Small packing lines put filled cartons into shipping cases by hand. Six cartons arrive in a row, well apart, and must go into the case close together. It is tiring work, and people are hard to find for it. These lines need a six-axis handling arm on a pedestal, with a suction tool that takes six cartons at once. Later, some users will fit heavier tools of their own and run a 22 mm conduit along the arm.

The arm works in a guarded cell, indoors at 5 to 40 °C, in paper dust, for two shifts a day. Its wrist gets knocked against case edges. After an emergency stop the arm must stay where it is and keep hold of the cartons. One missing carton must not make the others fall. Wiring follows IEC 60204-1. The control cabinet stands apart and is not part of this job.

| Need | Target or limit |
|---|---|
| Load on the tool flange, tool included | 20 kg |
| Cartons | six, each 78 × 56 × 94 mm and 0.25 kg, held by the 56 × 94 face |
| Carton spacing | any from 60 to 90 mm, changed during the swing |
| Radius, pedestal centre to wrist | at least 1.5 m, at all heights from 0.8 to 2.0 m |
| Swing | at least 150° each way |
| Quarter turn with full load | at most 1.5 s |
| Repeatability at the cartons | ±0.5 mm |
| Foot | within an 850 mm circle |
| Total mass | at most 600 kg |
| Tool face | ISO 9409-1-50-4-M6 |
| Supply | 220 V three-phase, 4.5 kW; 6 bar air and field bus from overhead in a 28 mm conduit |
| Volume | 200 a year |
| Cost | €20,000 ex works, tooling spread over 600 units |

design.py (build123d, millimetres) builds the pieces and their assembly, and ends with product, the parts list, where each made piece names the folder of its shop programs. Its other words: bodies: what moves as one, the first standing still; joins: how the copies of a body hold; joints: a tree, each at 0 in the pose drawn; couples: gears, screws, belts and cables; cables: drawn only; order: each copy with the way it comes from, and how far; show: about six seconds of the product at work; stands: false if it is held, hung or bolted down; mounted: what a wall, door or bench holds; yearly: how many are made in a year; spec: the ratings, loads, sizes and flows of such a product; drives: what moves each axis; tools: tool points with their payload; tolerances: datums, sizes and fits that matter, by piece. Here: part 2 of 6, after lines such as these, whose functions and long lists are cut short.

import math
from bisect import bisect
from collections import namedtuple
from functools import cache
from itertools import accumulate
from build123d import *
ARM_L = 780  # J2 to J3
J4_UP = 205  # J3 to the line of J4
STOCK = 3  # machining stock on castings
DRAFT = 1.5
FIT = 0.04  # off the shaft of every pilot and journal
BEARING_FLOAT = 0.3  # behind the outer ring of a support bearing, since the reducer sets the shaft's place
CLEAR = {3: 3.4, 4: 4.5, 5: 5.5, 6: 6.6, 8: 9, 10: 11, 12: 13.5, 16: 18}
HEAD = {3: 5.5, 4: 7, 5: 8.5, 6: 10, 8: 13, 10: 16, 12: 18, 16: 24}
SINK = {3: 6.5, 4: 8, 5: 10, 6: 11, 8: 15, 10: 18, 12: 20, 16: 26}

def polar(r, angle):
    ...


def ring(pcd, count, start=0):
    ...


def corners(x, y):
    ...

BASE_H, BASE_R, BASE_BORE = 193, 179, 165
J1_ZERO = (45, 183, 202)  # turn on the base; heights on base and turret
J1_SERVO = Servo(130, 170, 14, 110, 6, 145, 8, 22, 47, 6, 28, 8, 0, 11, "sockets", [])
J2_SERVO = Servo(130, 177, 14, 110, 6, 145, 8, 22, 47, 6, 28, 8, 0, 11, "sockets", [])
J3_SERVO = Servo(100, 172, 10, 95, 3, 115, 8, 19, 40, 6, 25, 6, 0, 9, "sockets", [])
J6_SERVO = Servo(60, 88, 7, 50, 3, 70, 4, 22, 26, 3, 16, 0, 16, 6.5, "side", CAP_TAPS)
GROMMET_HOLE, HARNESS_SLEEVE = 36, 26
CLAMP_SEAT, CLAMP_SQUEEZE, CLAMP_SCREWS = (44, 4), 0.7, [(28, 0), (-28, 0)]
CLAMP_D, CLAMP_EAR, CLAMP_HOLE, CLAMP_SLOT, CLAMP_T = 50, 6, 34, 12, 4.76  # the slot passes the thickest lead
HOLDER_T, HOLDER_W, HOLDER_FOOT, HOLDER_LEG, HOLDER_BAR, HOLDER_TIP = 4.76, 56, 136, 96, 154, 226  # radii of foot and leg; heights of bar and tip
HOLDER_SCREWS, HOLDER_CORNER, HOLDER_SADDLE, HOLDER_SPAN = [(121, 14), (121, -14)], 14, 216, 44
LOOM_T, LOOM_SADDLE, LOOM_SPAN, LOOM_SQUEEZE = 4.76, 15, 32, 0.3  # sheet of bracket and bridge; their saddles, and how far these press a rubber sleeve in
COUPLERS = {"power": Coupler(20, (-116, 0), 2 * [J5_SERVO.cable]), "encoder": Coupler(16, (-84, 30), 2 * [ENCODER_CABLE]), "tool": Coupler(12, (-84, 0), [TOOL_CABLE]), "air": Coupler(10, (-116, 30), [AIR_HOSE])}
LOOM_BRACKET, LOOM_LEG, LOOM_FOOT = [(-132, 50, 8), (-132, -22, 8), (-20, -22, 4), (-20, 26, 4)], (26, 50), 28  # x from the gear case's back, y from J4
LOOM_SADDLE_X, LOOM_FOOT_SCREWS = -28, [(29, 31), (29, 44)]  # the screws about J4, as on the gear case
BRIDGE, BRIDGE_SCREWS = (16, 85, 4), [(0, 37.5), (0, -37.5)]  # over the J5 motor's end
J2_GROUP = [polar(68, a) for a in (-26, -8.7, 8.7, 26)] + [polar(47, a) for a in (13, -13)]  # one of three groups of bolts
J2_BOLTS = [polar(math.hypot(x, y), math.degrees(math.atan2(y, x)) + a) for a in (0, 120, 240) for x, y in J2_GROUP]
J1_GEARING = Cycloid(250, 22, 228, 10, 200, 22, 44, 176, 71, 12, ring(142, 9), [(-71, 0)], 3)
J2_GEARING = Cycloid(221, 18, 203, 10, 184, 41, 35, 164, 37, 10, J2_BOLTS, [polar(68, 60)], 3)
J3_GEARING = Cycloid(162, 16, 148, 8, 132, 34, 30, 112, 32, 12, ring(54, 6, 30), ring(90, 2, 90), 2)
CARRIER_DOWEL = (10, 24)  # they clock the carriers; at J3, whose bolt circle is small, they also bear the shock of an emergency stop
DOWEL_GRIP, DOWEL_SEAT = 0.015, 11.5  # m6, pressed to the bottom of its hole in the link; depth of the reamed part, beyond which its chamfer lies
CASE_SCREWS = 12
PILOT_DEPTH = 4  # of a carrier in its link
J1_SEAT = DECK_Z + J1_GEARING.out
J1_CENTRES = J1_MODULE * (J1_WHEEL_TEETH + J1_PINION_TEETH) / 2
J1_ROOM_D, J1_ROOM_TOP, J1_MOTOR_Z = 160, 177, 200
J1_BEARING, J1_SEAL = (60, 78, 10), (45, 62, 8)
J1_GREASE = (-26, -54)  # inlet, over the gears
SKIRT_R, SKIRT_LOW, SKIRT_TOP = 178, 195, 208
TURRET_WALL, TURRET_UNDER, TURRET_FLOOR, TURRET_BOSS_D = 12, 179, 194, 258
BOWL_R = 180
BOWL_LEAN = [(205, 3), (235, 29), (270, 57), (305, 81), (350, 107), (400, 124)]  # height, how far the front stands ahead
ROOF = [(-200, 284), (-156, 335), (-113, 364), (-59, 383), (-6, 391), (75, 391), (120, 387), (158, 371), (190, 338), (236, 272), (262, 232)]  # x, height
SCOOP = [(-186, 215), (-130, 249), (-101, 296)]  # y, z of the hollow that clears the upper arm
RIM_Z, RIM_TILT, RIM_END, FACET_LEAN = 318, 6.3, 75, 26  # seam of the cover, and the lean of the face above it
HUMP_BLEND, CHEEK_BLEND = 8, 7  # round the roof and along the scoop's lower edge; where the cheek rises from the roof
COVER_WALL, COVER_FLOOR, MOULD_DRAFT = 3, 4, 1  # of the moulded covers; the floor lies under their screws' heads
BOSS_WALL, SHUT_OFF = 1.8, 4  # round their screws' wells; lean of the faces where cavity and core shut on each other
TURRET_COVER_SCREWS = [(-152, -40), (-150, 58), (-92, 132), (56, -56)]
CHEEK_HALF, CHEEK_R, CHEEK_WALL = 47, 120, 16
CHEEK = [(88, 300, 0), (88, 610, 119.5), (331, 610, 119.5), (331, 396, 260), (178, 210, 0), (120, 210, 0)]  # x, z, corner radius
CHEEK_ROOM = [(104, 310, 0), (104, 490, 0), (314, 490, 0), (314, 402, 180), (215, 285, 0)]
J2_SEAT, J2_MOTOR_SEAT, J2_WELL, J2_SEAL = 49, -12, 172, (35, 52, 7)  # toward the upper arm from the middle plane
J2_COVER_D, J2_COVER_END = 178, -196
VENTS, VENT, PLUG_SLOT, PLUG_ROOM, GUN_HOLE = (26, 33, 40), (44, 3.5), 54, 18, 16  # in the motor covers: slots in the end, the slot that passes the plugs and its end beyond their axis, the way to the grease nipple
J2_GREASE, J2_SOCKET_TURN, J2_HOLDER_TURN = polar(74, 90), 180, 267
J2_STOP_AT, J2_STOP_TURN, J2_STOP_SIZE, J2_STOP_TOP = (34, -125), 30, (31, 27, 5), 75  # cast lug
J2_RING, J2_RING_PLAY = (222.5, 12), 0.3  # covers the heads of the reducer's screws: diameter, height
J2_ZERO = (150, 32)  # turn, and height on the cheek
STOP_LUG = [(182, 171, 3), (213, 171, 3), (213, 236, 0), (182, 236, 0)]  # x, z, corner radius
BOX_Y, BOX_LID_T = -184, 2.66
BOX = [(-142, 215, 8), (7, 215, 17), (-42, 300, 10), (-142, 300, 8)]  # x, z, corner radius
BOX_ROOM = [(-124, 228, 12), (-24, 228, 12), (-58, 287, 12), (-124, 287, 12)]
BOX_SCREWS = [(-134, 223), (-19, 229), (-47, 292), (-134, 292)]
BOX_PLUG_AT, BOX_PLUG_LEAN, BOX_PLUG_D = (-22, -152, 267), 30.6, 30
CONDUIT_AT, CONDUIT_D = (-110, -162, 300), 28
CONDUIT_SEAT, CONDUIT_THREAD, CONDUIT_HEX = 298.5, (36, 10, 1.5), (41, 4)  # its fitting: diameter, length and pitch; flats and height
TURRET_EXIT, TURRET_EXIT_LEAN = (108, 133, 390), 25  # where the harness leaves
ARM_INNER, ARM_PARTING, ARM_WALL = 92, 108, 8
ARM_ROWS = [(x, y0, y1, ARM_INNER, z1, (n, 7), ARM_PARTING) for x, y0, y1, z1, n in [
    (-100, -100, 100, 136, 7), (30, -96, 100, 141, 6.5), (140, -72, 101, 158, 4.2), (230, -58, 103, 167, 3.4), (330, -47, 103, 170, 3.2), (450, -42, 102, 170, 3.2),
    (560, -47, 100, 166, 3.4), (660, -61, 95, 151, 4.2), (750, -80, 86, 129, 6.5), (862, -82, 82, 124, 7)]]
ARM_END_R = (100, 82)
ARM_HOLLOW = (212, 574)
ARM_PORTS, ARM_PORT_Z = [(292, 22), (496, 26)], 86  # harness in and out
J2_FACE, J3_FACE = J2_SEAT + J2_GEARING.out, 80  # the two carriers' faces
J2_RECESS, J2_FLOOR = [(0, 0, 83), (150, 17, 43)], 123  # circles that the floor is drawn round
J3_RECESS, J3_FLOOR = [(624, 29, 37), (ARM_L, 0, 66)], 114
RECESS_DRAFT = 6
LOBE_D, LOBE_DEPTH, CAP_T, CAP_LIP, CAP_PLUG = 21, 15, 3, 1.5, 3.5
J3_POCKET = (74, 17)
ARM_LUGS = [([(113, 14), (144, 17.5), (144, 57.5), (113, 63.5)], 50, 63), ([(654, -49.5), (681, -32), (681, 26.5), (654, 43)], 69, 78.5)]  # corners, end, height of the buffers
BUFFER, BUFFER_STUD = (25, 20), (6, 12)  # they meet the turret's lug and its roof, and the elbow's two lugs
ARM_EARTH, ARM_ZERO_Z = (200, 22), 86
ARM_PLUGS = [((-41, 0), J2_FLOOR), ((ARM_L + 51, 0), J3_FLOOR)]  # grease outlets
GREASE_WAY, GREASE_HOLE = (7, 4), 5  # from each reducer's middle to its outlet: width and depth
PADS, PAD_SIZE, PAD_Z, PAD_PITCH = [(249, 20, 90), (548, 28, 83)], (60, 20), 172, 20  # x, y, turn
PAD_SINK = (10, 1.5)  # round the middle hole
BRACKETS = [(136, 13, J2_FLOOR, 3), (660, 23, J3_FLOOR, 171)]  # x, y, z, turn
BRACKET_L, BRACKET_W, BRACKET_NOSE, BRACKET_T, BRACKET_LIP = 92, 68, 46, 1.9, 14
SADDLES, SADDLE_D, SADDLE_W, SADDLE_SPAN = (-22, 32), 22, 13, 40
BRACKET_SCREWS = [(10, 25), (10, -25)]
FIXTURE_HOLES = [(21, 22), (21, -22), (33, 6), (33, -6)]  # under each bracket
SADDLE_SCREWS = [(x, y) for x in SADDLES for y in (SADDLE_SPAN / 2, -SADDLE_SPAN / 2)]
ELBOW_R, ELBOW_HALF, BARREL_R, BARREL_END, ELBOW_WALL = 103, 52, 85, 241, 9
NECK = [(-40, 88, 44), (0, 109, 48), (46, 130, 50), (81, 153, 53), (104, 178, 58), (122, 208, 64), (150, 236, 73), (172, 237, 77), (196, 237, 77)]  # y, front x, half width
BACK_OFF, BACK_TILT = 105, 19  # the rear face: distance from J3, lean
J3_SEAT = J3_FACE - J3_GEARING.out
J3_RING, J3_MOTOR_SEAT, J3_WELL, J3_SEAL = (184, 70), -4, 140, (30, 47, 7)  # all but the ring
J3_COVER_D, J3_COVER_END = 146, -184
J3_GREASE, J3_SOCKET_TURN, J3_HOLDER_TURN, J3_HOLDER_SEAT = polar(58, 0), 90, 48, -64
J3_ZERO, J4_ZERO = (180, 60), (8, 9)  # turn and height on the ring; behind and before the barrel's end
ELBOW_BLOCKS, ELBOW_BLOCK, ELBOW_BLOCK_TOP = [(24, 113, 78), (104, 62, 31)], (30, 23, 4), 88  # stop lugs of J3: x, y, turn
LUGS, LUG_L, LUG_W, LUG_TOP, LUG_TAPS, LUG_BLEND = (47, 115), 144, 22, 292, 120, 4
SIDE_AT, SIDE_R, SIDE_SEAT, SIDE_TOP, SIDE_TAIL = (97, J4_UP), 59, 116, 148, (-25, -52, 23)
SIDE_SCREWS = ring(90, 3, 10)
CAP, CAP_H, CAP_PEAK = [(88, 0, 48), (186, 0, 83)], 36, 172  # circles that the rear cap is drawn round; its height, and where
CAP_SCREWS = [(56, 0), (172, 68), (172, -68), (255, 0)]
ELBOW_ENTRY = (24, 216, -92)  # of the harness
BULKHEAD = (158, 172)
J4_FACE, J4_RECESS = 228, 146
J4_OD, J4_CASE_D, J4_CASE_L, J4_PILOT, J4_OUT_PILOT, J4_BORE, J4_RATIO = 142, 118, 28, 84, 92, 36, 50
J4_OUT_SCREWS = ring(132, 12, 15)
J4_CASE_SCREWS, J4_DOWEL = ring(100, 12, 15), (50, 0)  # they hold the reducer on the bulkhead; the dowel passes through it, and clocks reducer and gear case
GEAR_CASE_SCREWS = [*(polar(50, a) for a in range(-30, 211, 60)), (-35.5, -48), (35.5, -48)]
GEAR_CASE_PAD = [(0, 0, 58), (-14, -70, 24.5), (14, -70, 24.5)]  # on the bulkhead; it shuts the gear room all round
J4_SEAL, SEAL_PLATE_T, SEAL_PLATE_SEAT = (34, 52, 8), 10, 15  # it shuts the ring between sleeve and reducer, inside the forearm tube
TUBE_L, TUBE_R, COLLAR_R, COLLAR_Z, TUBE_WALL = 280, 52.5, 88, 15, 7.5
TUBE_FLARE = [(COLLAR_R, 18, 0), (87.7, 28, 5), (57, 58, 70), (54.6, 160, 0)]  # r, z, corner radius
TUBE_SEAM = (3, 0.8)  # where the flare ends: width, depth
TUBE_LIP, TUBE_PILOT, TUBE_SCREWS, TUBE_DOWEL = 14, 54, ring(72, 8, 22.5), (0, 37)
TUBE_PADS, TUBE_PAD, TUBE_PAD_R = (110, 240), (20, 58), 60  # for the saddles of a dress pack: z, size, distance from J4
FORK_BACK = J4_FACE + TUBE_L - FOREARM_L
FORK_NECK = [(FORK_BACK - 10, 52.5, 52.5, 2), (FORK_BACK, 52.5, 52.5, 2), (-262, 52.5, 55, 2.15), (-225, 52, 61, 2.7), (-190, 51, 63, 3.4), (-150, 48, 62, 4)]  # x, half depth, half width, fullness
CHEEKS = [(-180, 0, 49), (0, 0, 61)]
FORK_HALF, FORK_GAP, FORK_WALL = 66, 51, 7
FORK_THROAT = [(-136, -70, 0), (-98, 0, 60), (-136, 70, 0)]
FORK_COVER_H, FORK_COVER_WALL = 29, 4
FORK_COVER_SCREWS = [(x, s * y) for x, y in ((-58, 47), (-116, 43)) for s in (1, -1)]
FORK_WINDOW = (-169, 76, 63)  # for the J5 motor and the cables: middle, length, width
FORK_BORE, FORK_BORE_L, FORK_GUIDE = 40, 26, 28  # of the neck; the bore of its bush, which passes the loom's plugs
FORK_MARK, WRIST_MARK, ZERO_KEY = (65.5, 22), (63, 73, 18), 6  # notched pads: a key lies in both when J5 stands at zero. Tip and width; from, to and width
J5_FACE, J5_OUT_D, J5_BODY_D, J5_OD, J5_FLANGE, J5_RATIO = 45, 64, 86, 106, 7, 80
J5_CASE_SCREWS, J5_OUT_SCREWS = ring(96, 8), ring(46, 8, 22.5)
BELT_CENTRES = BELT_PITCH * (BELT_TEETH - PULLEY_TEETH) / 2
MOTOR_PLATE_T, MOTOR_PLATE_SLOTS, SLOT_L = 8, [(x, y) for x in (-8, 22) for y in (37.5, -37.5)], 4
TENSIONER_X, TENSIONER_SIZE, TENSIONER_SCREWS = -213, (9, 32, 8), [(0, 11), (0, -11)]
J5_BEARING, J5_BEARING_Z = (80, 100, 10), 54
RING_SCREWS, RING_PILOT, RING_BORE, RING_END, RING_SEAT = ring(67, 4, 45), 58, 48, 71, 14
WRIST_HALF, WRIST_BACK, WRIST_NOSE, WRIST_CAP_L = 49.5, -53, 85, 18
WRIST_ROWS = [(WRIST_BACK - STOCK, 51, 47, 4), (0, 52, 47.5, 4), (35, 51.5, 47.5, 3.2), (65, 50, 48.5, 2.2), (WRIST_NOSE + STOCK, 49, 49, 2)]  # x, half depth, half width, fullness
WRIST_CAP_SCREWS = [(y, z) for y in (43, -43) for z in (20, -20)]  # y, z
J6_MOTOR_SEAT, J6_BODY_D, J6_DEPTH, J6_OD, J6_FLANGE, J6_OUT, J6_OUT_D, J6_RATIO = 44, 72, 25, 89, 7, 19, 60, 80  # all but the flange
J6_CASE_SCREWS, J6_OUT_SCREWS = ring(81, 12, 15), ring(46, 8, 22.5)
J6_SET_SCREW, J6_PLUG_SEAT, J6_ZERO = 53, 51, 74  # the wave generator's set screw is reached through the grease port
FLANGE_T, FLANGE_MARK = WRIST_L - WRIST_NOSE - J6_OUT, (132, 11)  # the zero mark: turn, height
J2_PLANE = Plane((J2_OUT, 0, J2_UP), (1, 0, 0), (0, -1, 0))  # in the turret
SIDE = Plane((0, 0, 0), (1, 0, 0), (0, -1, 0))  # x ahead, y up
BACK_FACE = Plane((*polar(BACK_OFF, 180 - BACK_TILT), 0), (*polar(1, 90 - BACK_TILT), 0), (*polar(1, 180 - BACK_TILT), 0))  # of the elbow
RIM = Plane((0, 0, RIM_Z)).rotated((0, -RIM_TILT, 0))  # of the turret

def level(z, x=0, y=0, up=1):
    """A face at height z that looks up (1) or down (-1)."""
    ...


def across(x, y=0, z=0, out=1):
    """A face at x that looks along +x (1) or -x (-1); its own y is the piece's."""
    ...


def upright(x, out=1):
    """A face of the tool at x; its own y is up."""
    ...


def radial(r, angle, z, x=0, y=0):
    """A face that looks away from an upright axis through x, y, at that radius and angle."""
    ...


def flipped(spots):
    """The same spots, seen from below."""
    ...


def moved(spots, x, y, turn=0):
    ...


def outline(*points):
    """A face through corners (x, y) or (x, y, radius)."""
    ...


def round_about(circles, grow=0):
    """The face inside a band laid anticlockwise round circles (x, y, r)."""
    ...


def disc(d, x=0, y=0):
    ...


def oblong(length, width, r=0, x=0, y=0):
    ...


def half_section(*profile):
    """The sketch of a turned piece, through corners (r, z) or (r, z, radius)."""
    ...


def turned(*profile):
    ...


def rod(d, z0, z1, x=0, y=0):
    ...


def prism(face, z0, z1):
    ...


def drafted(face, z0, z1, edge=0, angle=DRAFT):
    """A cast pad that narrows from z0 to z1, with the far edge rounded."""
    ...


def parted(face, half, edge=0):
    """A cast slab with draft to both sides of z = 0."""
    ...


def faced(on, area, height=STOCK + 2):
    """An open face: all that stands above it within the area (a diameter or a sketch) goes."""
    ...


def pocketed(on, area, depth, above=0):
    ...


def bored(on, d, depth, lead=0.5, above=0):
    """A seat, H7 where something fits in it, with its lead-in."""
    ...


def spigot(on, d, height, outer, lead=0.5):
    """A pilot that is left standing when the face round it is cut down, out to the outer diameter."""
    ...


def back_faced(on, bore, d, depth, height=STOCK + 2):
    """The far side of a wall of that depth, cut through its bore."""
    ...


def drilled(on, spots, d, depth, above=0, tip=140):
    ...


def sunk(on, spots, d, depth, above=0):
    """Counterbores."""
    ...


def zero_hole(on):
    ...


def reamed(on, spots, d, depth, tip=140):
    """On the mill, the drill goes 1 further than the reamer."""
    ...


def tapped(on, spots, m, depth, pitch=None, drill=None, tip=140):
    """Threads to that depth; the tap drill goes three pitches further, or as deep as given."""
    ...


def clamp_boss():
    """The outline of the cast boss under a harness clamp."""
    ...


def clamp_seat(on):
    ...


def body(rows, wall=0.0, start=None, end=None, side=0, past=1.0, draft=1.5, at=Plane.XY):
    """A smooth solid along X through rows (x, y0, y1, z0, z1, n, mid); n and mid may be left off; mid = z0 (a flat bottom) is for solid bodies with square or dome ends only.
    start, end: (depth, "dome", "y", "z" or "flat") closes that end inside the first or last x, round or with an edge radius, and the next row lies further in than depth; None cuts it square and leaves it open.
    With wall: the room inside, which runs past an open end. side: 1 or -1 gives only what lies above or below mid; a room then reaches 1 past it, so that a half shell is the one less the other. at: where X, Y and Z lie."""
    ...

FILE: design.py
# ---- Turret
def hump(wall, draft=0):
    """The turret's bowl under its roof, scooped on the arm's side; with a wall, the room inside it."""
    with BuildPart() as shape:
        for z, lean in BOWL_LEAN:
            with BuildSketch(Plane((lean / 2 - 0.15 * wall, 0, z if z > SKIRT_TOP or not wall else TURRET_FLOOR))):
                SlotCenterToCenter(lean, 2 * (BOWL_R - wall - (z - RIM_Z) * math.tan(math.radians(draft))))
        loft()
        add(body([(x, 120, z, -190, 190, 5, 0) for x, z in ROOF], wall, at=SIDE), mode=Mode.INTERSECT)
        (y0, z0), middle, (y1, z1) = SCOOP
        with BuildSketch(Plane.YZ) as scoop:
            with BuildLine():
                ThreePointArc((y0, z0), middle, (y1, z1))
                Polyline((y1, z1), (y1, 450), (-260, 450), (-260, z0), (y0, z0))
            make_face()
            if wall:
                offset(amount=wall)
        extrude(amount=300, both=True, mode=Mode.SUBTRACT)
        facet = RIM.location * Pos(0, y1 - 0.5) * Rot(90 - FACET_LEAN, 0, 0)
        add(facet * prism(oblong(700, 140, y=60), -wall, 60), mode=Mode.SUBTRACT)
        roof = [edge for half in shape.faces().sort_by(Axis.Z)[-2:] for edge in half.edges()]
        lip = [edge for edge in shape.faces().filter_by(GeomType.CYLINDER)[0].edges() if edge.center().Z < middle[1] and not wall]
        if wall < HUMP_BLEND:
            fillet([edge for edge in roof if roof.count(edge) == 1] + lip, HUMP_BLEND - wall)
    return shape.part


def over_rim():
    """The room that the turret's cover takes."""
    return RIM.location * prism(oblong(400, 500, x=RIM_END - 200), 0, 150)


def turret_exit():
    return Plane(TURRET_EXIT).rotated((-TURRET_EXIT_LEAN, 0, 0))


def box_plug_face():
    x, z = polar(1, BOX_PLUG_LEAN)
    return Plane(BOX_PLUG_AT, (0, 1, 0), (x, 0, z)).offset(4)


@cache
def turret_skin():
    with BuildPart() as skin:
        add(hump(0))
        add(SIDE.location * parted(outline(*CHEEK), CHEEK_HALF, 5))
        fillet(skin.edges(Select.NEW), CHEEK_BLEND)
        add(rod(2 * SKIRT_R, SKIRT_LOW, SKIRT_TOP))
        add(J2_PLANE.location * drafted(disc(J2_GEARING.od + 3), 40, J2_SEAT + STOCK))
        add(J2_PLANE.location * Pos(*J2_STOP_AT) * Rot(0, 0, J2_STOP_TURN) * drafted(oblong(*J2_STOP_SIZE), 40, J2_STOP_TOP, 3))
        add(SIDE.location * drafted(oblong(32, 26, 4, 79, 468), 0, 44, 2))  # pad behind the cheek
        add(SIDE.location * drafted(oblong(40, 20, 3, -188, SKIRT_LOW + 10.5), 0, 22, 2))  # pad behind the skirt
        add(SIDE.location * parted(outline(*STOP_LUG), 13, 2.5))
        add(SIDE.location * drafted(Face(outline(*BOX).outer_wire().offset_2d(1.8)), 80, STOCK - BOX_Y, angle=1))
        add(box_plug_face().location * rod(BOX_PLUG_D + 18, -10, 0))
        add(turret_exit().location * prism(clamp_boss(), -28, STOCK))
    return skin.part


@cache
def turret_underside():
    """The plug that dips into the base, and the ring that the J1 reducer is bolted to."""
    boss, seat, room = TURRET_BOSS_D / 2, J1_GEARING.spigot / 2 - STOCK, J1_ROOM_D / 2
    step = J1_SEAT + J1_GEARING.rear + 2 - STOCK
    return turned((18, SKIRT_LOW + 1), (BASE_BORE - 3, SKIRT_LOW + 1), (BASE_BORE - 3, TURRET_UNDER, 4), (boss, TURRET_UNDER, 8), (boss, J1_SEAT - STOCK), (seat, J1_SEAT - STOCK), (seat, step, 3), (room, step), (room, J1_ROOM_TOP - STOCK, 3), (18, J1_ROOM_TOP - STOCK))


def motor_pad(half, r):
    """The outline round the seats of the J1 motor, the seal and the grease nipple; half and r are those of the motor's corners."""
    low, high = [(side * (J1_GREASE[0] + 4), J1_GREASE[1] + 4, r + 0.5) for side in (1, -1)], [(x, J1_CENTRES + y, r) for x, y in corners(half, half)]
    return round_about([*low, high[3], *high[:3]])


@cache
def turret_room():
    with BuildPart() as room:
        add(hump(TURRET_WALL))
        add(turned((BOWL_R - 40, TURRET_FLOOR - 1), (BOWL_R + 90, TURRET_FLOOR - 1), (BOWL_R + 90, TURRET_FLOOR + 129)), mode=Mode.SUBTRACT)  # haunch between floor and wall
        add(prism(oblong(135, 135, 26, y=J1_CENTRES), J1_MOTOR_Z - 0.5, J1_MOTOR_Z + 40))
        add(prism(motor_pad(44, 18), TURRET_FLOOR - 1, J1_MOTOR_Z + STOCK), mode=Mode.SUBTRACT)
        add([SIDE.location * prism(oblong(160, 220, x=220, y=300), s * (CHEEK_HALF - CHEEK_WALL), s * CHEEK_HALF) for s in (1, -1)], mode=Mode.SUBTRACT)  # the cheek's walls run on as ribs
        add(SIDE.location * prism(outline(*CHEEK_ROOM), CHEEK_WALL - CHEEK_HALF + 0.5, CHEEK_HALF - CHEEK_WALL - 0.5))
        add([J2_PLANE.location * rod(2 * CHEEK_R - 12, -CHEEK_HALF + 1, CHEEK_HALF - 1), J2_PLANE.location * rod(30, 18, CHEEK_HALF - 1, *J2_STOP_AT)], mode=Mode.SUBTRACT)
        for x, y in TURRET_COVER_SCREWS:
            out = (0, -1) if x > 0 else polar(1, math.degrees(math.atan2(y, x)))
            add(RIM.location * prism(round_about([(x, y, 8), (x + 42 * out[0], y + 42 * out[1], 12)]), -20, 1), mode=Mode.SUBTRACT)
        add(over_rim())
        add(SIDE.location * prism(outline(*BOX_ROOM), 70, 30 - BOX_Y))
        add([rod(36, J1_ROOM_TOP - 10, J1_MOTOR_Z + 10), rod(56, J1_SEAT + J1_GEARING.rear - 2, J1_MOTOR_Z + 10, y=J1_CENTRES)])  # for the sleeve and for the pinion
        add(rod(CONDUIT_D, CONDUIT_AT[2] - 30, CONDUIT_AT[2] + 3, *CONDUIT_AT[:2]))
        add(box_plug_face().location * rod(BOX_PLUG_D, -40, 1))
        add(turret_exit().location * rod(GROMMET_HOLE, -50, 8))
    return room.part


def well(d, floor, top):
    """A cast pocket with draft, from its floor up or down to top."""
    lean = abs(top - floor) * math.tan(math.radians(2))
    return turned((0, floor), (d / 2 - lean, floor, 4), (d / 2, top), (0, top))


def j2_wells():
    return [J2_PLANE.location * well(J2_GEARING.spigot - 2 * STOCK, J2_SEAT - J2_GEARING.rear - 2 + STOCK, J2_SEAT + STOCK + 1), J2_PLANE.location * well(J2_WELL, J2_MOTOR_SEAT - STOCK, -CHEEK_HALF - 1)]


def servo_screws(m, turn=0):
    return ring(m.pcd, 4, 45 + turn)


def saddle_screws(span):
    return [(0, span / 2), (0, -span / 2)]


def cover_screws(d):
    return ring(d + 16, 4, 45)


def reducer_seat(seat, far, gearing, servo, seal, grease, turn):
    """The seats of a cycloidal reducer, of the motor behind it and of the seal between them."""
    bored(seat, gearing.spigot, gearing.rear + 2, 1)
    tapped(seat, ring(gearing.pcd, CASE_SCREWS, 15), gearing.screw, 2 * gearing.screw)
    wall = (seat.origin - far.origin).length - gearing.rear - 2
    bored(far, servo.pilot, servo.pilot_h + 0.5)
    bored(far.offset(-servo.pilot_h - 0.5), seal[1], seal[2] + 0.3)
    bored(far.offset(-servo.pilot_h - seal[2] - 0.8), seal[0] + 4, wall - servo.pilot_h - seal[2], 0)
    tapped(far, flipped(servo_screws(servo, turn)), servo.screw, 13, drill=15)
    tapped(far, flipped([grease]), 6, 8, drill=wall + 1)


def make_turret():
    with BuildPart() as turret:
        add([turret_skin(), turret_underside()])
        add([turret_room(), *j2_wells()], mode=Mode.SUBTRACT)
        under = level(J1_SEAT, up=-1)
        faced(under, TURRET_BOSS_D + 4)
        bored(under, J1_GEARING.spigot, J1_GEARING.rear + 2, 1)
        tapped(under, ring(J1_GEARING.pcd, CASE_SCREWS, 15), 10, 21)
        ceiling = level(J1_ROOM_TOP, up=-1)
        bored(ceiling.offset(STOCK), J1_BEARING[1] + 24, STOCK, 0)
        bored(ceiling, J1_BEARING[1], J1_BEARING[2] + BEARING_FLOAT)
        bored(ceiling.offset(-J1_BEARING[2] - BEARING_FLOAT), J1_BEARING[1] - 5, 1, 0)
        floor = level(J1_MOTOR_Z)
        faced(floor, motor_pad(39.3, 25.4), STOCK + 1)
        bored(floor, J1_SEAL[1], J1_SEAL[2] + 0.3)
        bored(floor.offset(-J1_SEAL[2] - 0.3), J1_SEAL[0] + 7, 6, 0)
        tapped(floor, [J1_GREASE], 6, 8, drill=J1_MOTOR_Z - J1_ROOM_TOP + STOCK + 1)
        motor = level(J1_MOTOR_Z, y=J1_CENTRES)
        bored(motor, J1_SERVO.pilot, J1_SERVO.pilot_h + 0.5)
        tapped(motor, servo_screws(J1_SERVO), 8, 13, drill=16)
        seat, far = J2_PLANE.offset(J2_SEAT), Plane(J2_PLANE.location * level(J2_MOTOR_SEAT, up=-1).location)
        bored(seat.offset(STOCK), J2_GEARING.od + 4, STOCK, 0)
        bored(far.offset(STOCK), J2_WELL - 4, STOCK, 0, 5)
        reducer_seat(seat, far, J2_GEARING, J2_SERVO, J2_SEAL, J2_GREASE, J2_SOCKET_TURN)
        cheek = far.offset(CHEEK_HALF + J2_MOTOR_SEAT)
        tapped(cheek, cover_screws(J2_COVER_D), 5, 10)
        tapped(cheek, flipped(moved(HOLDER_SCREWS, 0, 0, J2_HOLDER_TURN)), 6, 10)
        lid = SIDE.offset(-BOX_Y)
        faced(lid, oblong(160, 105, x=-72, y=257))
        tapped(lid, BOX_SCREWS, 4, 9)
        tapped(RIM, TURRET_COVER_SCREWS, 5, 10, tip=118)
        clamp_seat(turret_exit())
        m, length, pitch = CONDUIT_THREAD
        sunk(level(CONDUIT_SEAT), [CONDUIT_AT[:2]], 50, 0, STOCK)
        tapped(level(CONDUIT_SEAT), [CONDUIT_AT[:2]], m, length + 3 * pitch, pitch, tip=180)
        zero_hole(radial(SKIRT_R, J1_ZERO[0] + 90, J1_ZERO[2]))
        zero_hole(Plane(J2_PLANE.location * radial(CHEEK_R + 1.5, *J2_ZERO).location))
    return turret.part


def funnel(d, floor):
    """Widens upward, by the mould's draft."""
    return drafted(disc(d), floor, 100, angle=-MOULD_DRAFT)


def screw_bosses(on, spots, m, wall):
    """In a cover, down to its seat."""
    return [on.location * Pos(x, y) * funnel(SINK[m] + 2 * wall, 0) for x, y in spots]


def screw_wells(on, spots, m):
    """In those bosses, for the screws' heads."""
    add([on.location * Pos(x, y) * funnel(SINK[m], COVER_FLOOR) for x, y in spots], mode=Mode.SUBTRACT)
    drilled(on.offset(COVER_FLOOR), spots, CLEAR[m], COVER_FLOOR + 1)


@cache
def turret_dome(wall):
    """The turret cover's shape, standing on its rim."""
    with BuildPart() as dome:
        add(RIM.location.inverse() * hump(wall, DRAFT))
        add(drafted(oblong(400, 500, x=RIM_END - 200.4 - wall), 0, 150, angle=MOULD_DRAFT), mode=Mode.INTERSECT)
        if wall == COVER_WALL:
            fillet(dome.faces().filter_by(GeomType.PLANE).sort_by(Axis.X)[-1].edges().sort_by(Axis.Z)[1:], COVER_WALL / 2)
    return dome.part


def cover_room(dome, spots, m):
    """The hollow of a cover, blended into its bosses."""
    with BuildPart() as room:
        add(dome(COVER_WALL))
        for boss in screw_bosses(Plane.XY, spots, m, BOSS_WALL):
            add(boss, mode=Mode.SUBTRACT)
            fillet([edge for edge in room.edges(Select.NEW) if edge.center().Z > COVER_FLOOR], BOSS_WALL / 2)
    return room.part


def make_cover(dome, spots, m):
    with BuildPart() as cover:
        add(dome(0))
        add(cover_room(dome, spots, m), mode=Mode.SUBTRACT)
        screw_wells(Plane.XY, spots, m)
    return cover.part


def make_turret_cover():
    return make_cover(turret_dome, TURRET_COVER_SCREWS, 5)


def can(d, length, wall):
    r = d / 2 - wall
    return turned((0, 0), (r, 0), (r - (length - wall) * math.tan(math.radians(MOULD_DRAFT)), length - wall, 20 - wall), (0, length - wall))


def plug_z(m):
    """How far behind a servo's flange its plug sits."""
    return round(0.68 * m.length)


Can = namedtuple("Can", "d length slot_turn slot_z nipple")
J2_CAN = Can(J2_COVER_D, -J2_COVER_END - CHEEK_HALF, -J2_SOCKET_TURN, plug_z(J2_SERVO) - J2_MOTOR_SEAT - CHEEK_HALF, *flipped([J2_GREASE]))
J3_CAN = Can(J3_COVER_D, -J3_COVER_END - ELBOW_HALF, -J3_SOCKET_TURN, plug_z(J3_SERVO) - J3_MOTOR_SEAT - ELBOW_HALF, *flipped([J3_GREASE]))


def plug_slot(c):
    """Open at the rim, and wider there, so that the cover slides on over the mated plugs."""
    top = c.slot_z + PLUG_ROOM
    return Rot(0, 0, c.slot_turn) * drafted(oblong(60, PLUG_SLOT + 2 * top * math.tan(math.radians(SHUT_OFF)), x=c.d / 2), 0, top, 8, SHUT_OFF)


def make_motor_cover(c):
    """A vented can over a motor, open at z = 0."""
    with BuildPart() as cover:
        add(can(c.d, c.length, 0))
        add([drafted(round_about([(x, y, 7), (x * 0.9, y * 0.9, 12)]), 0, COVER_FLOOR) for x, y in cover_screws(c.d)])
        add([can(c.d, c.length, COVER_WALL), plug_slot(c)], mode=Mode.SUBTRACT)
        add([prism(oblong(*VENT[::-1], 1.5, side * x), c.length - COVER_WALL, c.length) for x in VENTS for side in (1, -1)], mode=Mode.SUBTRACT)
        add([rod(CLEAR[5], 0, COVER_FLOOR, x, y) for x, y in cover_screws(c.d)], mode=Mode.SUBTRACT)
        add(rod(GUN_HOLE, 0, c.length, *c.nipple), mode=Mode.SUBTRACT)
    return cover.part


def make_j2_motor_cover():
    return make_motor_cover(J2_CAN)


def make_j3_motor_cover():
    return make_motor_cover(J3_CAN)


def make_j2_screw_cover():
    """A smooth ring on the reducer's flange, set on with sealant; the screws' heads lie in its pockets."""
    (d, height), g, play = J2_RING, J2_GEARING, J2_RING_PLAY
    with BuildPart() as cover:
        revolve(half_section((g.spigot / 2 + play, 0), (d / 2, 0), (d / 2, height, 1), (g.spigot / 2 + play, height)))
        with BuildSketch():
            with PolarLocations(g.spigot / 2, CASE_SCREWS, 15):
                SlotCenterToCenter(g.pcd - g.spigot, HEAD[g.screw] + 2 * play)
        extrude(amount=g.screw + play, mode=Mode.SUBTRACT)
    return cover.part


def holder_tongue():
    """The face that the harness lies on."""
    return Plane((-HARNESS_SLEEVE / 2, 0, HOLDER_SADDLE), (0, 0, 1), (1, 0, 0))


def make_harness_bracket():
    """Foot, leg, bar and tongue; z is the joint's axis."""
    t, tongue = HOLDER_T, -HARNESS_SLEEVE / 2
    with BuildPart() as bracket:
        with BuildSketch(Plane.XZ):
            add(outline((HOLDER_FOOT, 0), (HOLDER_FOOT, t), (HOLDER_LEG + t, t, t), (HOLDER_LEG + t, HOLDER_BAR + t, 2 * t), (tongue, HOLDER_BAR + t, t), (tongue, HOLDER_TIP),
                        (tongue - t, HOLDER_TIP), (tongue - t, HOLDER_BAR, 2 * t), (HOLDER_LEG, HOLDER_BAR, t), (HOLDER_LEG, 0, 2 * t)))
        extrude(amount=HOLDER_W / 2, both=True)
        chamfer(bracket.edges().filter_by(Axis.Z).group_by(Axis.X)[-1], HOLDER_CORNER)
        drilled(level(t), HOLDER_SCREWS, CLEAR[6], t + 1)
        tapped(holder_tongue(), saddle_screws(HOLDER_SPAN), 5, t + 2, tip=118)
    return bracket.part


def clamp_plate_outline():
    with BuildSketch() as sketch:
        Circle(CLAMP_D / 2)
        SlotCenterToCenter(math.dist(*CLAMP_SCREWS), 2 * CLAMP_EAR)
        Circle(CLAMP_HOLE / 2, mode=Mode.SUBTRACT)
        Rectangle(CLAMP_SLOT, CLAMP_D, align=(Align.CENTER, Align.MIN), mode=Mode.SUBTRACT)
        fillet(vertices().filter_by(lambda v: abs(v.X) < CLAMP_D / 2 and abs(v.Y) > 1), 2)
    return sketch.face()


def make_clamp_plate():
    with BuildPart() as plate:
        extrude(clamp_plate_outline(), amount=CLAMP_T)
        drilled(level(CLAMP_T), CLAMP_SCREWS, CLEAR[4], CLAMP_T + 1)
    return plate.part


def loom_bracket_outline(end):
    return outline(*LOOM_BRACKET, *[(end, y) for y in LOOM_LEG])


def loom_foot():
    """The face that the foot's screws bear on; its spots are those of the gear case."""
    return across(-LOOM_T, 0, LOOM_SADDLE / 2, -1)


def make_loom_bracket():
    """On the gear case's back: it carries the loom's couplers, and a saddle on the axis of J4."""
    t, (low, high) = LOOM_T, LOOM_LEG
    with BuildPart() as bracket:
        extrude(loom_bracket_outline(-2 * t), amount=-t)
        with BuildSketch(Plane.XZ.offset(-high)):
            add(outline((-3 * t, 0), (-3 * t, -t), (-t, -t, t), (-t, -LOOM_FOOT), (0, -LOOM_FOOT), (0, 0, 2 * t)))
        extrude(amount=high - low)
        for coupler in COUPLERS.values():
            drilled(level(0), [coupler.at], coupler.thread + 0.5, t + 1)
        drilled(loom_foot(), [(-u, v) for u, v in LOOM_FOOT_SCREWS], CLEAR[4], t + 1, tip=118)
        tapped(level(0, LOOM_SADDLE_X), saddle_screws(LOOM_SPAN), 5, t + 2, tip=118)
    return bracket.part


def make_loom_bridge():
    """Over the fork's window: its saddle ends the twist of J4, and that of J5."""
    with BuildPart() as bridge:
        extrude(oblong(*BRIDGE), amount=LOOM_T)
        drilled(level(LOOM_T), BRIDGE_SCREWS, CLEAR[4], LOOM_T + 1)
        tapped(level(LOOM_T), saddle_screws(LOOM_SPAN), 5, LOOM_T + 2)
    return bridge.part


def make_box_lid():
    with BuildPart() as lid:
        extrude(outline(*BOX), amount=BOX_LID_T)
        drilled(level(BOX_LID_T), BOX_SCREWS, CLEAR[4], BOX_LID_T + 1)
    return lid.part


# ---- Upper arm
def lobes(d):
    """The outline round one group of J2 bolts."""
    with BuildSketch() as sketch:
        with Locations(*J2_GROUP):
            Circle(d / 2)
        add(Face(outline(*J2_GROUP).outer_wire().offset_2d(d / 2 - 3)))
    return sketch.face()

@cache
def arm_skin():
    flare = 70 * math.tan(math.radians(RECESS_DRAFT))
    with BuildPart() as skin:
        add(body(ARM_ROWS, start=(ARM_END_R[0], "z"), end=(ARM_END_R[1], "z"), draft=4))
        add(drafted(disc(2 * ARM_END_R[0] - 8), ARM_PARTING, J2_FACE - PILOT_DEPTH - STOCK))
        add(drafted(disc(2 * ARM_END_R[1] - 6, ARM_L), ARM_PARTING, J3_FACE - PILOT_DEPTH - STOCK))
        add([Pos(x, y) * drafted(clamp_boss(), ARM_PARTING, ARM_PORT_Z - STOCK) for x, y in ARM_PORTS])
        add([drafted(outline(*[(x, y, 4) for x, y in lug]), ARM_PARTING, end) for lug, end, _ in ARM_LUGS])
        add([Pos(x, y) * Rot(0, 0, turn) * drafted(oblong(*PAD_SIZE, 9.9), PAD_Z - 14, PAD_Z + 2, angle=3) for x, y, turn in PADS])
        for circles, floor in ((J2_RECESS, J2_FLOOR), (J3_RECESS, J3_FLOOR)):
            recess = Solid.make_loft([Pos(0, 0, z) * round_about(circles, grow).outer_wire() for z, grow in ((floor, 0), (floor + 70, flare))], True)
            add(recess.fillet(2.5, recess.edges().group_by(Axis.Z)[0]), mode=Mode.SUBTRACT)
    return skin.part


@cache
def arm_room():
    rows = [(x, *row[1:]) for x, row in zip((ARM_HOLLOW[0] - ARM_WALL, 260, 330, 450, 530, ARM_HOLLOW[1] + ARM_WALL), (ARM_ROWS[3], ARM_ROWS[3], ARM_ROWS[4], ARM_ROWS[5], ARM_ROWS[6], ARM_ROWS[6]))]
    with BuildPart() as room:
        add(body(rows, ARM_WALL, start=(ARM_WALL + 14, "z"), end=(ARM_WALL + 14, "z")))
        add([rod(GROMMET_HOLE, ARM_PORT_Z - 30, ARM_PARTING + 5, x, y) for x, y in ARM_PORTS])
    return room.part


def buffer_seats():
    """In the middle of each lug's two flanks, which lean by their draft."""
    flanks = [(Vector(*a, ARM_PARTING), Vector(*b, ARM_PARTING), z) for lug, _, z in ARM_LUGS for a, b in (lug[:2], lug[2:])]
    return [Plane(Plane((a + b) / 2, (0, 0, -1), (b - a).cross(Vector(0, 0, 1))).location * Rot(0, DRAFT, 0) * Pos(ARM_PARTING - z, 0)) for a, b, z in flanks]


def arm_earth():
    return level(ARM_INNER + 0.5, *ARM_EARTH, -1)


def make_upper_arm():
    with BuildPart() as arm:
        add(arm_skin())
        add(arm_room(), mode=Mode.SUBTRACT)
        for x, face, r, gearing, (outlet, _) in zip((0, ARM_L), (J2_FACE, J3_FACE), ARM_END_R, (J2_GEARING, J3_GEARING), ARM_PLUGS):
            hub = level(face - PILOT_DEPTH, x, up=-1)
            faced(hub, 2 * r)
            bored(hub, gearing.carrier, PILOT_DEPTH)
            bored(hub.offset(-PILOT_DEPTH), 30, 6, 0)  # grease room over the input gear
            way = outlet[0] - x
            pocketed(hub.offset(-PILOT_DEPTH), round_about([(u, 0, GREASE_WAY[0] / 2) for u in (math.copysign(10, way), way - math.copysign(3, way))]), GREASE_WAY[1])
            reamed(hub.offset(-PILOT_DEPTH), flipped(gearing.dowels), CARRIER_DOWEL[0], DOWEL_SEAT, 118)
        for x, y in ARM_PORTS:
            clamp_seat(level(ARM_PORT_Z, x, y, -1))
        for seat in buffer_seats():
            tapped(seat, [(0, 0)], BUFFER_STUD[0], BUFFER_STUD[1] + 1.5, tip=118)
        sunk(arm_earth(), [(0, 0)], 16, 0, STOCK)
        tapped(arm_earth(), [(0, 0)], 6, 12, tip=118)
        zero_hole(radial(ARM_END_R[0] - 4, J2_ZERO[0] - 90, ARM_ZERO_Z))
        zero_hole(radial(ARM_END_R[1] - 3, J3_ZERO[0] - 90, ARM_ZERO_Z, ARM_L))
        for turn in (0, 120, 240):
            pocketed(level(J2_FLOOR), Rot(0, 0, turn) * lobes(LOBE_D), LOBE_DEPTH)
        drilled(level(J2_FLOOR - LOBE_DEPTH), J2_BOLTS, CLEAR[10], J2_FLOOR - LOBE_DEPTH - J2_FACE + 1)
        bored(level(J3_FLOOR, ARM_L), *J3_POCKET)
        drilled(level(J3_FLOOR - J3_POCKET[1], ARM_L), J3_GEARING.bolts, CLEAR[12], J3_FLOOR - J3_POCKET[1] - J3_FACE + 1)
        for (spot, floor), face in zip(ARM_PLUGS, (J2_FACE, J3_FACE)):
            sunk(level(floor), [spot], 20, 2)
            tapped(level(floor - 2), [spot], 10, 11, 1, 15, 118)
            drilled(level(floor - 17), [spot], GREASE_HOLE, floor - face - 16, tip=118)
        for x, y, z, turn in BRACKETS:
            tapped(level(z), moved(BRACKET_SCREWS + SADDLE_SCREWS, x, y, turn), 5, 10, tip=118)
            drilled(level(z), moved(FIXTURE_HOLES, x, y, turn), 5, z - ARM_INNER + 1, tip=118)
        for x, y, turn in PADS:
            faced(level(PAD_Z), Pos(x, y) * Rot(0, 0, turn) * oblong(PAD_SIZE[0] + 4, PAD_SIZE[1] + 4))
            sunk(level(PAD_Z), [(x, y)], *PAD_SINK)
            tapped(level(PAD_Z), moved([(u, 0) for u in (-PAD_PITCH, 0, PAD_PITCH)], x, y, turn), 5, 6, tip=118)
    return arm.part


def make_bolt_cap(lip, plug):
    """A lid over a pocket of bolts, set in with sealant."""
    with BuildPart() as cap:
        extrude(lip, amount=CAP_T)
        extrude(plug, amount=-CAP_PLUG)
    return cap.part


def make_j2_bolt_cap():
    return make_bolt_cap(lobes(LOBE_D + 2 * CAP_LIP), lobes(LOBE_D - 0.5))


def make_j3_bolt_cap():
    return make_bolt_cap(disc(J3_POCKET[0] + 2 * CAP_LIP), disc(J3_POCKET[0] - 0.5))


def bracket_outline(back):
    half, nose, end = BRACKET_W / 2, BRACKET_NOSE / 2, BRACKET_L / 2 - 4
    return outline((back, -half), (16, -half, 8), (end, -nose - 2, 6), (end, nose + 2, 6), (16, half, 8), (back, half))


def make_bracket():
    """Carries two saddles for a dress pack; the lip is bent up at the hub's end."""
    back, t = -BRACKET_L / 2, BRACKET_T
    with BuildPart() as bracket:
        extrude(bracket_outline(back + 2 * t), amount=t)
        with BuildSketch(Plane.XZ):
            add(outline((back + 3 * t, 0), (back + 3 * t, t), (back + t, t, t), (back + t, BRACKET_LIP), (back, BRACKET_LIP), (back, 0, 2 * t)))
        extrude(amount=BRACKET_W / 2, both=True)
        drilled(level(t), BRACKET_SCREWS + SADDLE_SCREWS, CLEAR[5], t + 1)
    return bracket.part


# ---- Elbow
def behind_back(off):
    return BACK_FACE.location * prism(oblong(700, 400, x=100), off, 200)


def neck(wall):
    rows = [(y, -front, 170, -half, half, 5, 0) for y, front, half in NECK]
    return body(rows[1:] if wall else rows, wall, past=-8, draft=2.5, at=Plane((0, 0, 0), (0, 1, 0), (0, 0, 1)))


def side_dome(wall):
    """The side cover's drop shape, about its own axis."""
    tx, ty, tr = SIDE_TAIL
    with BuildPart() as dome:
        add(drafted(round_about([(0, 0, SIDE_R), (tx, ty, tr)], -wall), 0, SIDE_TOP - SIDE_SEAT - wall, 21 - wall))
    return dome.part


@cache
def elbow_skin():
    tx, ty, tr = SIDE_TAIL
    with BuildPart() as skin:
        add(across(0, J4_UP).location * rod(2 * BARREL_R, -90, BARREL_END + STOCK))
        add(neck(0))
        add(behind_back(STOCK), mode=Mode.SUBTRACT)
        add(prism(outline((0, 0), polar(200, 180 - BACK_TILT - 4), (-200, -100), (0, -100)), -100, 100), mode=Mode.SUBTRACT)
        add(parted(disc(2 * ELBOW_R), ELBOW_HALF, 9))
        add(drafted(disc(J3_RING[0]), 40, J3_RING[1], 3))
        add([Pos(x, y) * Rot(0, 0, turn) * drafted(oblong(*ELBOW_BLOCK), 20, ELBOW_BLOCK_TOP, 2) for x, y, turn in ELBOW_BLOCKS])
        add(Rot(0, 0, J3_HOLDER_TURN) * drafted(oblong(HOLDER_FOOT - HOLDER_LEG + 2, HOLDER_W + 4, 5, (HOLDER_FOOT + HOLDER_LEG) / 2 + 2), -20, J3_HOLDER_SEAT))
        add(Pos(*SIDE_AT) * turned((0, 30), (SIDE_R + 19, 30), (SIDE_R + 18, 58, 20), (SIDE_R + 1, 92, 40), (SIDE_R, SIDE_SEAT + STOCK), (0, SIDE_SEAT + STOCK)))
        add(Pos(*SIDE_AT) * drafted(round_about([(0, 0, SIDE_R - 2), (tx, ty, tr)], 1.8), 30, SIDE_SEAT + STOCK))
        for x in LUGS:
            lug = parted(oblong(LUG_W + 3, 74, 3, x, LUG_TOP + STOCK + 1 - 37), LUG_L / 2)
            add(lug & Plane((x, 0, 0), (0, 0, 1), (0, 1, 0)).location * prism(oblong(LUG_L - 0.5, LUG_W + 6, 12), 0, 400))
            fillet(skin.edges(Select.NEW), LUG_BLEND)
        add(Pos(*ELBOW_ENTRY[:2]) * drafted(clamp_boss(), -60, ELBOW_ENTRY[2] - STOCK))
    return skin.part


@cache
def elbow_room():
    """Behind the bulkhead, with the openings to the rear and to the side; and the recess before it."""
    along = across(0, J4_UP).location
    with BuildPart() as room:
        add(along * rod(2 * (BARREL_R - ELBOW_WALL), -130, BULKHEAD[0] + 20))
        add(neck(ELBOW_WALL))
        add(prism(round_about([(0, 0, J3_RING[0] / 2 - 4), (-170, 60, 29)]), -100, 100), mode=Mode.SUBTRACT)  # the J3 reducer's housing
        add(along * prism(oblong(400, 500), BULKHEAD[0] + 1, 300), mode=Mode.SUBTRACT)
        add(along * prism(round_about(GEAR_CASE_PAD), BULKHEAD[0] - STOCK, BULKHEAD[1]), mode=Mode.SUBTRACT)
        add(BACK_FACE.location * prism(oblong(110, 200, x=75) - round_about(CAP, -5), -8, 60), mode=Mode.SUBTRACT)  # the cap's seat
        for u, v in CAP_SCREWS:
            out = polar(1, math.degrees(math.atan2(v, u - 165)))
            add(BACK_FACE.location * prism(round_about([(u, v, 6), (u + 26 * out[0], v + 26 * out[1], 10)]), -18, STOCK + 1), mode=Mode.SUBTRACT)
        add(behind_back(STOCK + 30), mode=Mode.SUBTRACT)
        add(along * turned((0, BULKHEAD[0] - 10), (J4_PILOT / 2 - STOCK, BULKHEAD[0] - 10), (J4_PILOT / 2 - STOCK, BULKHEAD[1] + STOCK), (J4_RECESS / 2 - STOCK, BULKHEAD[1] + STOCK, 3), (J4_RECESS / 2 - STOCK, BARREL_END + 40), (0, BARREL_END + 40)))
        add(rod(2 * SIDE_R - 40, 40, SIDE_SEAT + 30, *SIDE_AT))
        add(rod(GROMMET_HOLE, -50, ELBOW_ENTRY[2] - STOCK - 1, *ELBOW_ENTRY[:2]))
    return room.part


def j3_wells():
    return [well(J3_GEARING.spigot - 2 * STOCK, J3_SEAT - J3_GEARING.rear - 2 + STOCK, J3_SEAT + STOCK + 1), well(J3_GEARING.od, J3_SEAT + STOCK, J3_RING[1] + 1), well(J3_WELL, J3_MOTOR_SEAT - STOCK, -ELBOW_HALF - 1)]


def make_elbow():
    with BuildPart() as elbow:
        add(elbow_skin())
        add([elbow_room(), *j3_wells()], mode=Mode.SUBTRACT)
        far = level(J3_MOTOR_SEAT, up=-1)
        bored(level(J3_RING[1]), J3_GEARING.od + 3, J3_RING[1] - J3_SEAT, 0)
        bored(far.offset(STOCK), J3_WELL - 3, STOCK, 0, 12)
        reducer_seat(level(J3_SEAT), far, J3_GEARING, J3_SERVO, J3_SEAL, J3_GREASE, J3_SOCKET_TURN)
        tapped(level(-ELBOW_HALF, up=-1), cover_screws(J3_COVER_D), 5, 10)
        tapped(level(J3_HOLDER_SEAT, up=-1), flipped(moved(HOLDER_SCREWS, 0, 0, J3_HOLDER_TURN)), 6, 10)
        clamp_seat(level(ELBOW_ENTRY[2], *ELBOW_ENTRY[:2], -1))
        side = level(SIDE_SEAT, *SIDE_AT)
        faced(side, round_about([(0, 0, SIDE_R), SIDE_TAIL], 4))
        tapped(side, SIDE_SCREWS, 4, 10)
        front = across(BARREL_END, J4_UP)
        faced(front, 2 * BARREL_R + 6)
        bored(front, J4_RECESS, BARREL_END - BULKHEAD[1])
        bulkhead, through = across(BULKHEAD[1], J4_UP), BULKHEAD[1] - BULKHEAD[0] + STOCK + 1
        bored(bulkhead, J4_PILOT, through)
        drilled(bulkhead, J4_CASE_SCREWS, CLEAR[5], through)
        reamed(bulkhead, [J4_DOWEL], 5, through)
        tapped(bulkhead, GEAR_CASE_SCREWS, 5, through + 1)
        faced(across(BULKHEAD[0], J4_UP, out=-1), round_about(GEAR_CASE_PAD, 1.5), STOCK + 1)
        faced(BACK_FACE, oblong(370, 190, x=100))
        tapped(BACK_FACE, CAP_SCREWS, 4, 10)
        top = Plane((0, LUG_TOP, 0), (1, 0, 0), (0, 1, 0))
        for x in LUGS:
            faced(top, oblong(LUG_W + 8, LUG_L + 4, x=x))
        tapped(top, [(x, s * LUG_TAPS / 2) for x in LUGS for s in (1, -1)], 8, 16)
        tapped(top, [spot for x in LUGS for spot in moved(saddle_screws(SADDLE_SPAN), x, 0)], 5, 8)
        zero_hole(radial(J3_RING[0] / 2, *J3_ZERO))
        zero_hole(level(-BARREL_R, BARREL_END - J4_ZERO[0], J4_UP, -1))
    return elbow.part


def cap_dome(wall):
    rows = [(0, 1), (0.25, 0.975), (0.5, 0.91), (0.7, 0.8), (0.85, 0.65), (0.95, 0.46), (1, 0.22)]  # shares of the height and of the radii
    return Solid.make_loft([Pos(0, 0, f * (CAP_H - wall)) * round_about([(u + (CAP_PEAK - u) * f * f / 2, v, share * (r - wall)) for u, v, r in CAP]).outer_wire() for f, share in rows])


def make_elbow_cap():
    return make_cover(cap_dome, CAP_SCREWS, 4)


def make_side_cover():
    return make_cover(side_dome, SIDE_SCREWS, 4)


# ---- Forearm
def tube_pads(r):
    """Faces at that distance from J4; they look up, as the elbow's lugs do, when J4 stands at zero."""
    return [radial(r, 90, z) for z in TUBE_PADS]


@cache
def tube_skin():
    (r, z, _), (width, depth) = TUBE_FLARE[-1], TUBE_SEAM
    tube = turned((0, -STOCK), (J4_OD / 2 + STOCK - 0.5, -STOCK), (J4_OD / 2 + STOCK, COLLAR_Z - STOCK), (COLLAR_R - 0.4, COLLAR_Z - STOCK), *TUBE_FLARE,
                  (r - depth, z + width / 2), (r, z + width), (TUBE_R, TUBE_L + STOCK), (0, TUBE_L + STOCK))
    with BuildPart() as skin:
        add(tube)
        add([pad.location * drafted(oblong(*TUBE_PAD, 5), 30, TUBE_PAD_R + STOCK) for pad in tube_pads(0)])
    return skin.part


@cache
def tube_room():
    root, lip, bore = J4_OUT_PILOT / 2 - STOCK, TUBE_L - TUBE_LIP - STOCK, TUBE_PILOT / 2 - STOCK
    return turned((0, -40), (root, -40), (root, 20, 4), (56, 30, 6), (56, 42, 10), (47.5, 66, 40), (TUBE_R - TUBE_WALL, lip, 3), (bore, lip), (bore, TUBE_L + 40), (0, TUBE_L + 40))


def make_forearm_tube():
    with BuildPart() as tube:
        add(tube_skin())
        add(tube_room(), mode=Mode.SUBTRACT)
        root, end = level(0, up=-1), level(TUBE_L)
        faced(root, J4_OD + 12)
        spigot(root, J4_OD, COLLAR_Z, 2 * COLLAR_R + 4)
        bored(root, J4_OUT_PILOT, SEAL_PLATE_SEAT)
        tapped(root, J4_OUT_SCREWS, 5, 15, tip=118)
        faced(end, 2 * TUBE_R + 4)
        bored(end, TUBE_PILOT, TUBE_LIP + STOCK + 1)
        back_faced(end, TUBE_PILOT, 85, TUBE_LIP)
        drilled(end, TUBE_SCREWS, CLEAR[6], TUBE_LIP + 1)
        reamed(end, [TUBE_DOWEL], 5, TUBE_LIP + 1)
        zero_hole(radial(COLLAR_R, 0, BARREL_END + J4_ZERO[1] - J4_FACE))
        for pad in tube_pads(TUBE_PAD_R):
            faced(pad, oblong(TUBE_PAD[0] + 4, TUBE_PAD[1] + 4))
            tapped(pad, saddle_screws(SADDLE_SPAN), 5, 8)
    return tube.part


def seal_plate_profile():
    """The seal goes in from z = 0."""
    r, seat, bore = (J4_OUT_PILOT - FIT) / 2, J4_SEAL[1] / 2, J4_SEAL[0] / 2 + 3
    return [(r, SEAL_PLATE_T - 0.5), (r, 0), (seat + 0.5, 0), (seat, 0.5), (seat, J4_SEAL[2] + 0.3), (bore, J4_SEAL[2] + 0.3), (bore, SEAL_PLATE_T), (r - 0.5, SEAL_PLATE_T)]


def make_seal_plate():
    with BuildPart() as plate:
        revolve(half_section(*seal_plate_profile()))
    return plate.part


def fork_neck(wall):
    return body([(x, -y, y, -z, z, n, 0) for x, y, z, n in FORK_NECK], wall, past=0)


def fork_gap():
    with BuildPart() as gap:
        extrude(outline(*FORK_THROAT, (90, 70), (90, -70)), amount=FORK_GAP, both=True)
        fillet(gap.edges().filter_by(lambda e: e.center().X < -90 and abs(e.center().Z) > FORK_GAP - 1), 3)
    return gap.part


@cache
def fork_skin():
    with BuildPart() as skin:
        add(fork_neck(0))
        add(parted(round_about(CHEEKS, 1.7), FORK_HALF + STOCK))
        add(drafted(oblong(12, FORK_MARK[1], 2, FORK_MARK[0] - 6), FORK_GAP, FORK_HALF + STOCK))
    return skin.part


@cache
def fork_room():
    x, length, width = FORK_WINDOW
    with BuildPart() as room:
        add(fork_neck(FORK_WALL) & prism(oblong(112, 200, x=FORK_BACK + 76), -FORK_GAP, FORK_GAP))
        add(prism(outline((-205, -41, 8), (-126, -45, 8), (-110, 0, 40), (-126, 45, 8), (-205, 41, 8)), -FORK_GAP - 1, FORK_GAP + 1))
        add(prism(oblong(length, width, 7, x), -FORK_HALF - 30, FORK_HALF + 30))
        add(across(0).location * rod(FORK_BORE - 2 * STOCK, FORK_BACK - 40, FORK_BACK + 30))
    return room.part


def fork_bores():
    """The gap between the cheeks, and their cored holes."""
    return fork_gap().fuse(rod(J5_BEARING[1] - 6 - 2 * STOCK, 0, FORK_HALF + 30), rod(J5_BODY_D - 2 * STOCK, -FORK_HALF - 30, 0))


def make_fork():
    with BuildPart() as fork:
        add(fork_skin())
        add([fork_room(), fork_bores()], mode=Mode.SUBTRACT)
        near, far, back = level(FORK_HALF), level(-FORK_HALF, up=-1), across(FORK_BACK - 6, out=-1)
        for side in (near, far):
            faced(side, round_about(CHEEKS, 7))
            tapped(side, FORK_COVER_SCREWS, 4, 10)
        bored(near, J5_BEARING[1], FORK_HALF - J5_BEARING_Z + BEARING_FLOAT)
        pocketed(near, round_about([(FORK_MARK[0] + x, 0, ZERO_KEY / 2) for x in (0, 4)]), FORK_HALF - FORK_GAP + 1)
        bored(level(J5_BEARING_Z - BEARING_FLOAT), J5_BEARING[1] - 6, J5_BEARING_Z - FORK_GAP + 1, 0)
        tapped(near, moved(BRIDGE_SCREWS, -BELT_CENTRES, 0), 4, 9)
        bored(far, J5_BODY_D, FORK_HALF - FORK_GAP + 1)
        tapped(far, J5_CASE_SCREWS, 4, 10.5)
        tapped(far, moved(MOTOR_PLATE_SLOTS, -BELT_CENTRES, 0), 5, 10)
        tapped(far, moved(TENSIONER_SCREWS, TENSIONER_X, 0), 4, 10)
        faced(back, 2 * TUBE_R + 6)
        spigot(back, TUBE_PILOT, 6, 2 * TUBE_R + 6)
        bored(back, FORK_BORE, FORK_BORE_L + 2, 1)
        tapped(back.offset(-6), TUBE_SCREWS, 6, 13)
        reamed(back.offset(-6), [TUBE_DOWEL], 5, 9)
    return fork.part


def fork_dome(wall, low=0):
    """The crowned side cover, from z = low up."""
    rows = [(0.0, 0), (0.3, 0.9), (0.55, 3.6), (0.75, 8.5), (0.9, 16), (0.975, 25), (1, 34)]  # share of the height, how far the outline has drawn in
    with BuildPart() as dome:
        add(Solid.make_loft([Pos(0, 0, f * (FORK_COVER_H - wall)) * round_about(CHEEKS, -wall - inset).outer_wire() for f, inset in rows]))
        if low:
            extrude(round_about(CHEEKS, -wall), amount=low)
    return dome.part


@cache
def fork_cover_room():
    with BuildPart() as room:
        add(fork_dome(FORK_COVER_WALL, -STOCK))
        add([prism(round_about([(x, y, 5.5), (x, 1.4 * y, 8)]), -STOCK - 1, FORK_COVER_H) for x, y in FORK_COVER_SCREWS], mode=Mode.SUBTRACT)  # bosses
    return room.part


def make_fork_cover():
    with BuildPart() as cover:
        add(fork_dome(0, -STOCK))
        add(fork_cover_room(), mode=Mode.SUBTRACT)
        faced(level(0, up=-1), round_about(CHEEKS, 3))
        sunk(level(17), FORK_COVER_SCREWS, SINK[4], 0, 12)
        drilled(level(17), FORK_COVER_SCREWS, CLEAR[4], 18)
    return cover.part


# ---- Wrist
def wrist_mark(grow):
    start, end, width = WRIST_MARK
    return oblong(end - start + 2 * grow, width + 2 * grow, 2, (start + end) / 2)


def j6_port():
    return Plane((J6_SET_SCREW, -J6_PLUG_SEAT, 0), (1, 0, 0), (0, -1, 0))


@cache
def wrist_skin():
    with BuildPart() as skin:
        add(body([(x, -y, y, -z, z, n, 0) for x, y, z, n in WRIST_ROWS]))
        add(parted(disc(92), WRIST_HALF + STOCK))
        add(drafted(wrist_mark(0), 40, WRIST_HALF + STOCK))
    return skin.part


@cache
def wrist_room():
    with BuildPart() as room:
        add(across(0).location * prism(outline((33, -38, 8), (33, 38, 8), (-39, 38, 12), (-39, -38, 12)), WRIST_BACK - 30, J6_MOTOR_SEAT - STOCK))
        add(across(0).location * turned((0, 0), (20, 0), (20, WRIST_NOSE - J6_DEPTH - 1 + STOCK), (J6_BODY_D / 2 - STOCK, WRIST_NOSE - J6_DEPTH - 1 + STOCK, 3), (J6_BODY_D / 2 - STOCK, WRIST_NOSE + 30), (0, WRIST_NOSE + 30)))
        add(rod(RING_PILOT - 2 * STOCK, 0, WRIST_HALF + 30))
    return room.part


def make_wrist_body():
    with BuildPart() as wrist:
        add(wrist_skin())
        add(wrist_room(), mode=Mode.SUBTRACT)
        near, far, nose, back = level(WRIST_HALF), level(-WRIST_HALF, up=-1), across(WRIST_NOSE), across(WRIST_BACK, out=-1)
        faced(near, 96)
        faced(near, wrist_mark(3))
        pocketed(near, round_about([(x, 0, ZERO_KEY / 2) for x in WRIST_MARK[:2]]), 2.5)
        bored(near, RING_PILOT, 14)
        tapped(near, RING_SCREWS, 4, 8, drill=12)
        sunk(level(-33), J5_OUT_SCREWS, 9.5, 5.5)
        faced(far, 96)
        bored(far, J5_OUT_D, WRIST_HALF - J5_FACE)
        drilled(level(-J5_FACE, up=-1), J5_OUT_SCREWS, CLEAR[5], 8)
        faced(nose, 104)
        bored(nose, J6_BODY_D, J6_DEPTH + 1)
        tapped(nose, J6_CASE_SCREWS, 3, 10)
        faced(back, oblong(110, 110))
        tapped(back, [(z, y) for y, z in WRIST_CAP_SCREWS], 3, 8)
        motor = across(J6_MOTOR_SEAT, out=-1)
        pocketed(motor, oblong(63, 63, 8.2), 0, STOCK + 1)
        bored(motor, J6_SERVO.pilot, WRIST_NOSE - J6_DEPTH - J6_MOTOR_SEAT)
        tapped(motor, servo_screws(J6_SERVO), 4, 10.5)
        tapped(j6_port(), [(0, 0)], 10, 10, 1, J6_PLUG_SEAT - J6_SERVO.pilot / 2 + 1, 118)
        zero_hole(Plane(upright(0).location * radial(WRIST_ROWS[-1][1] + 1.5, FLANGE_MARK[0], J6_ZERO).location))
    return wrist.part
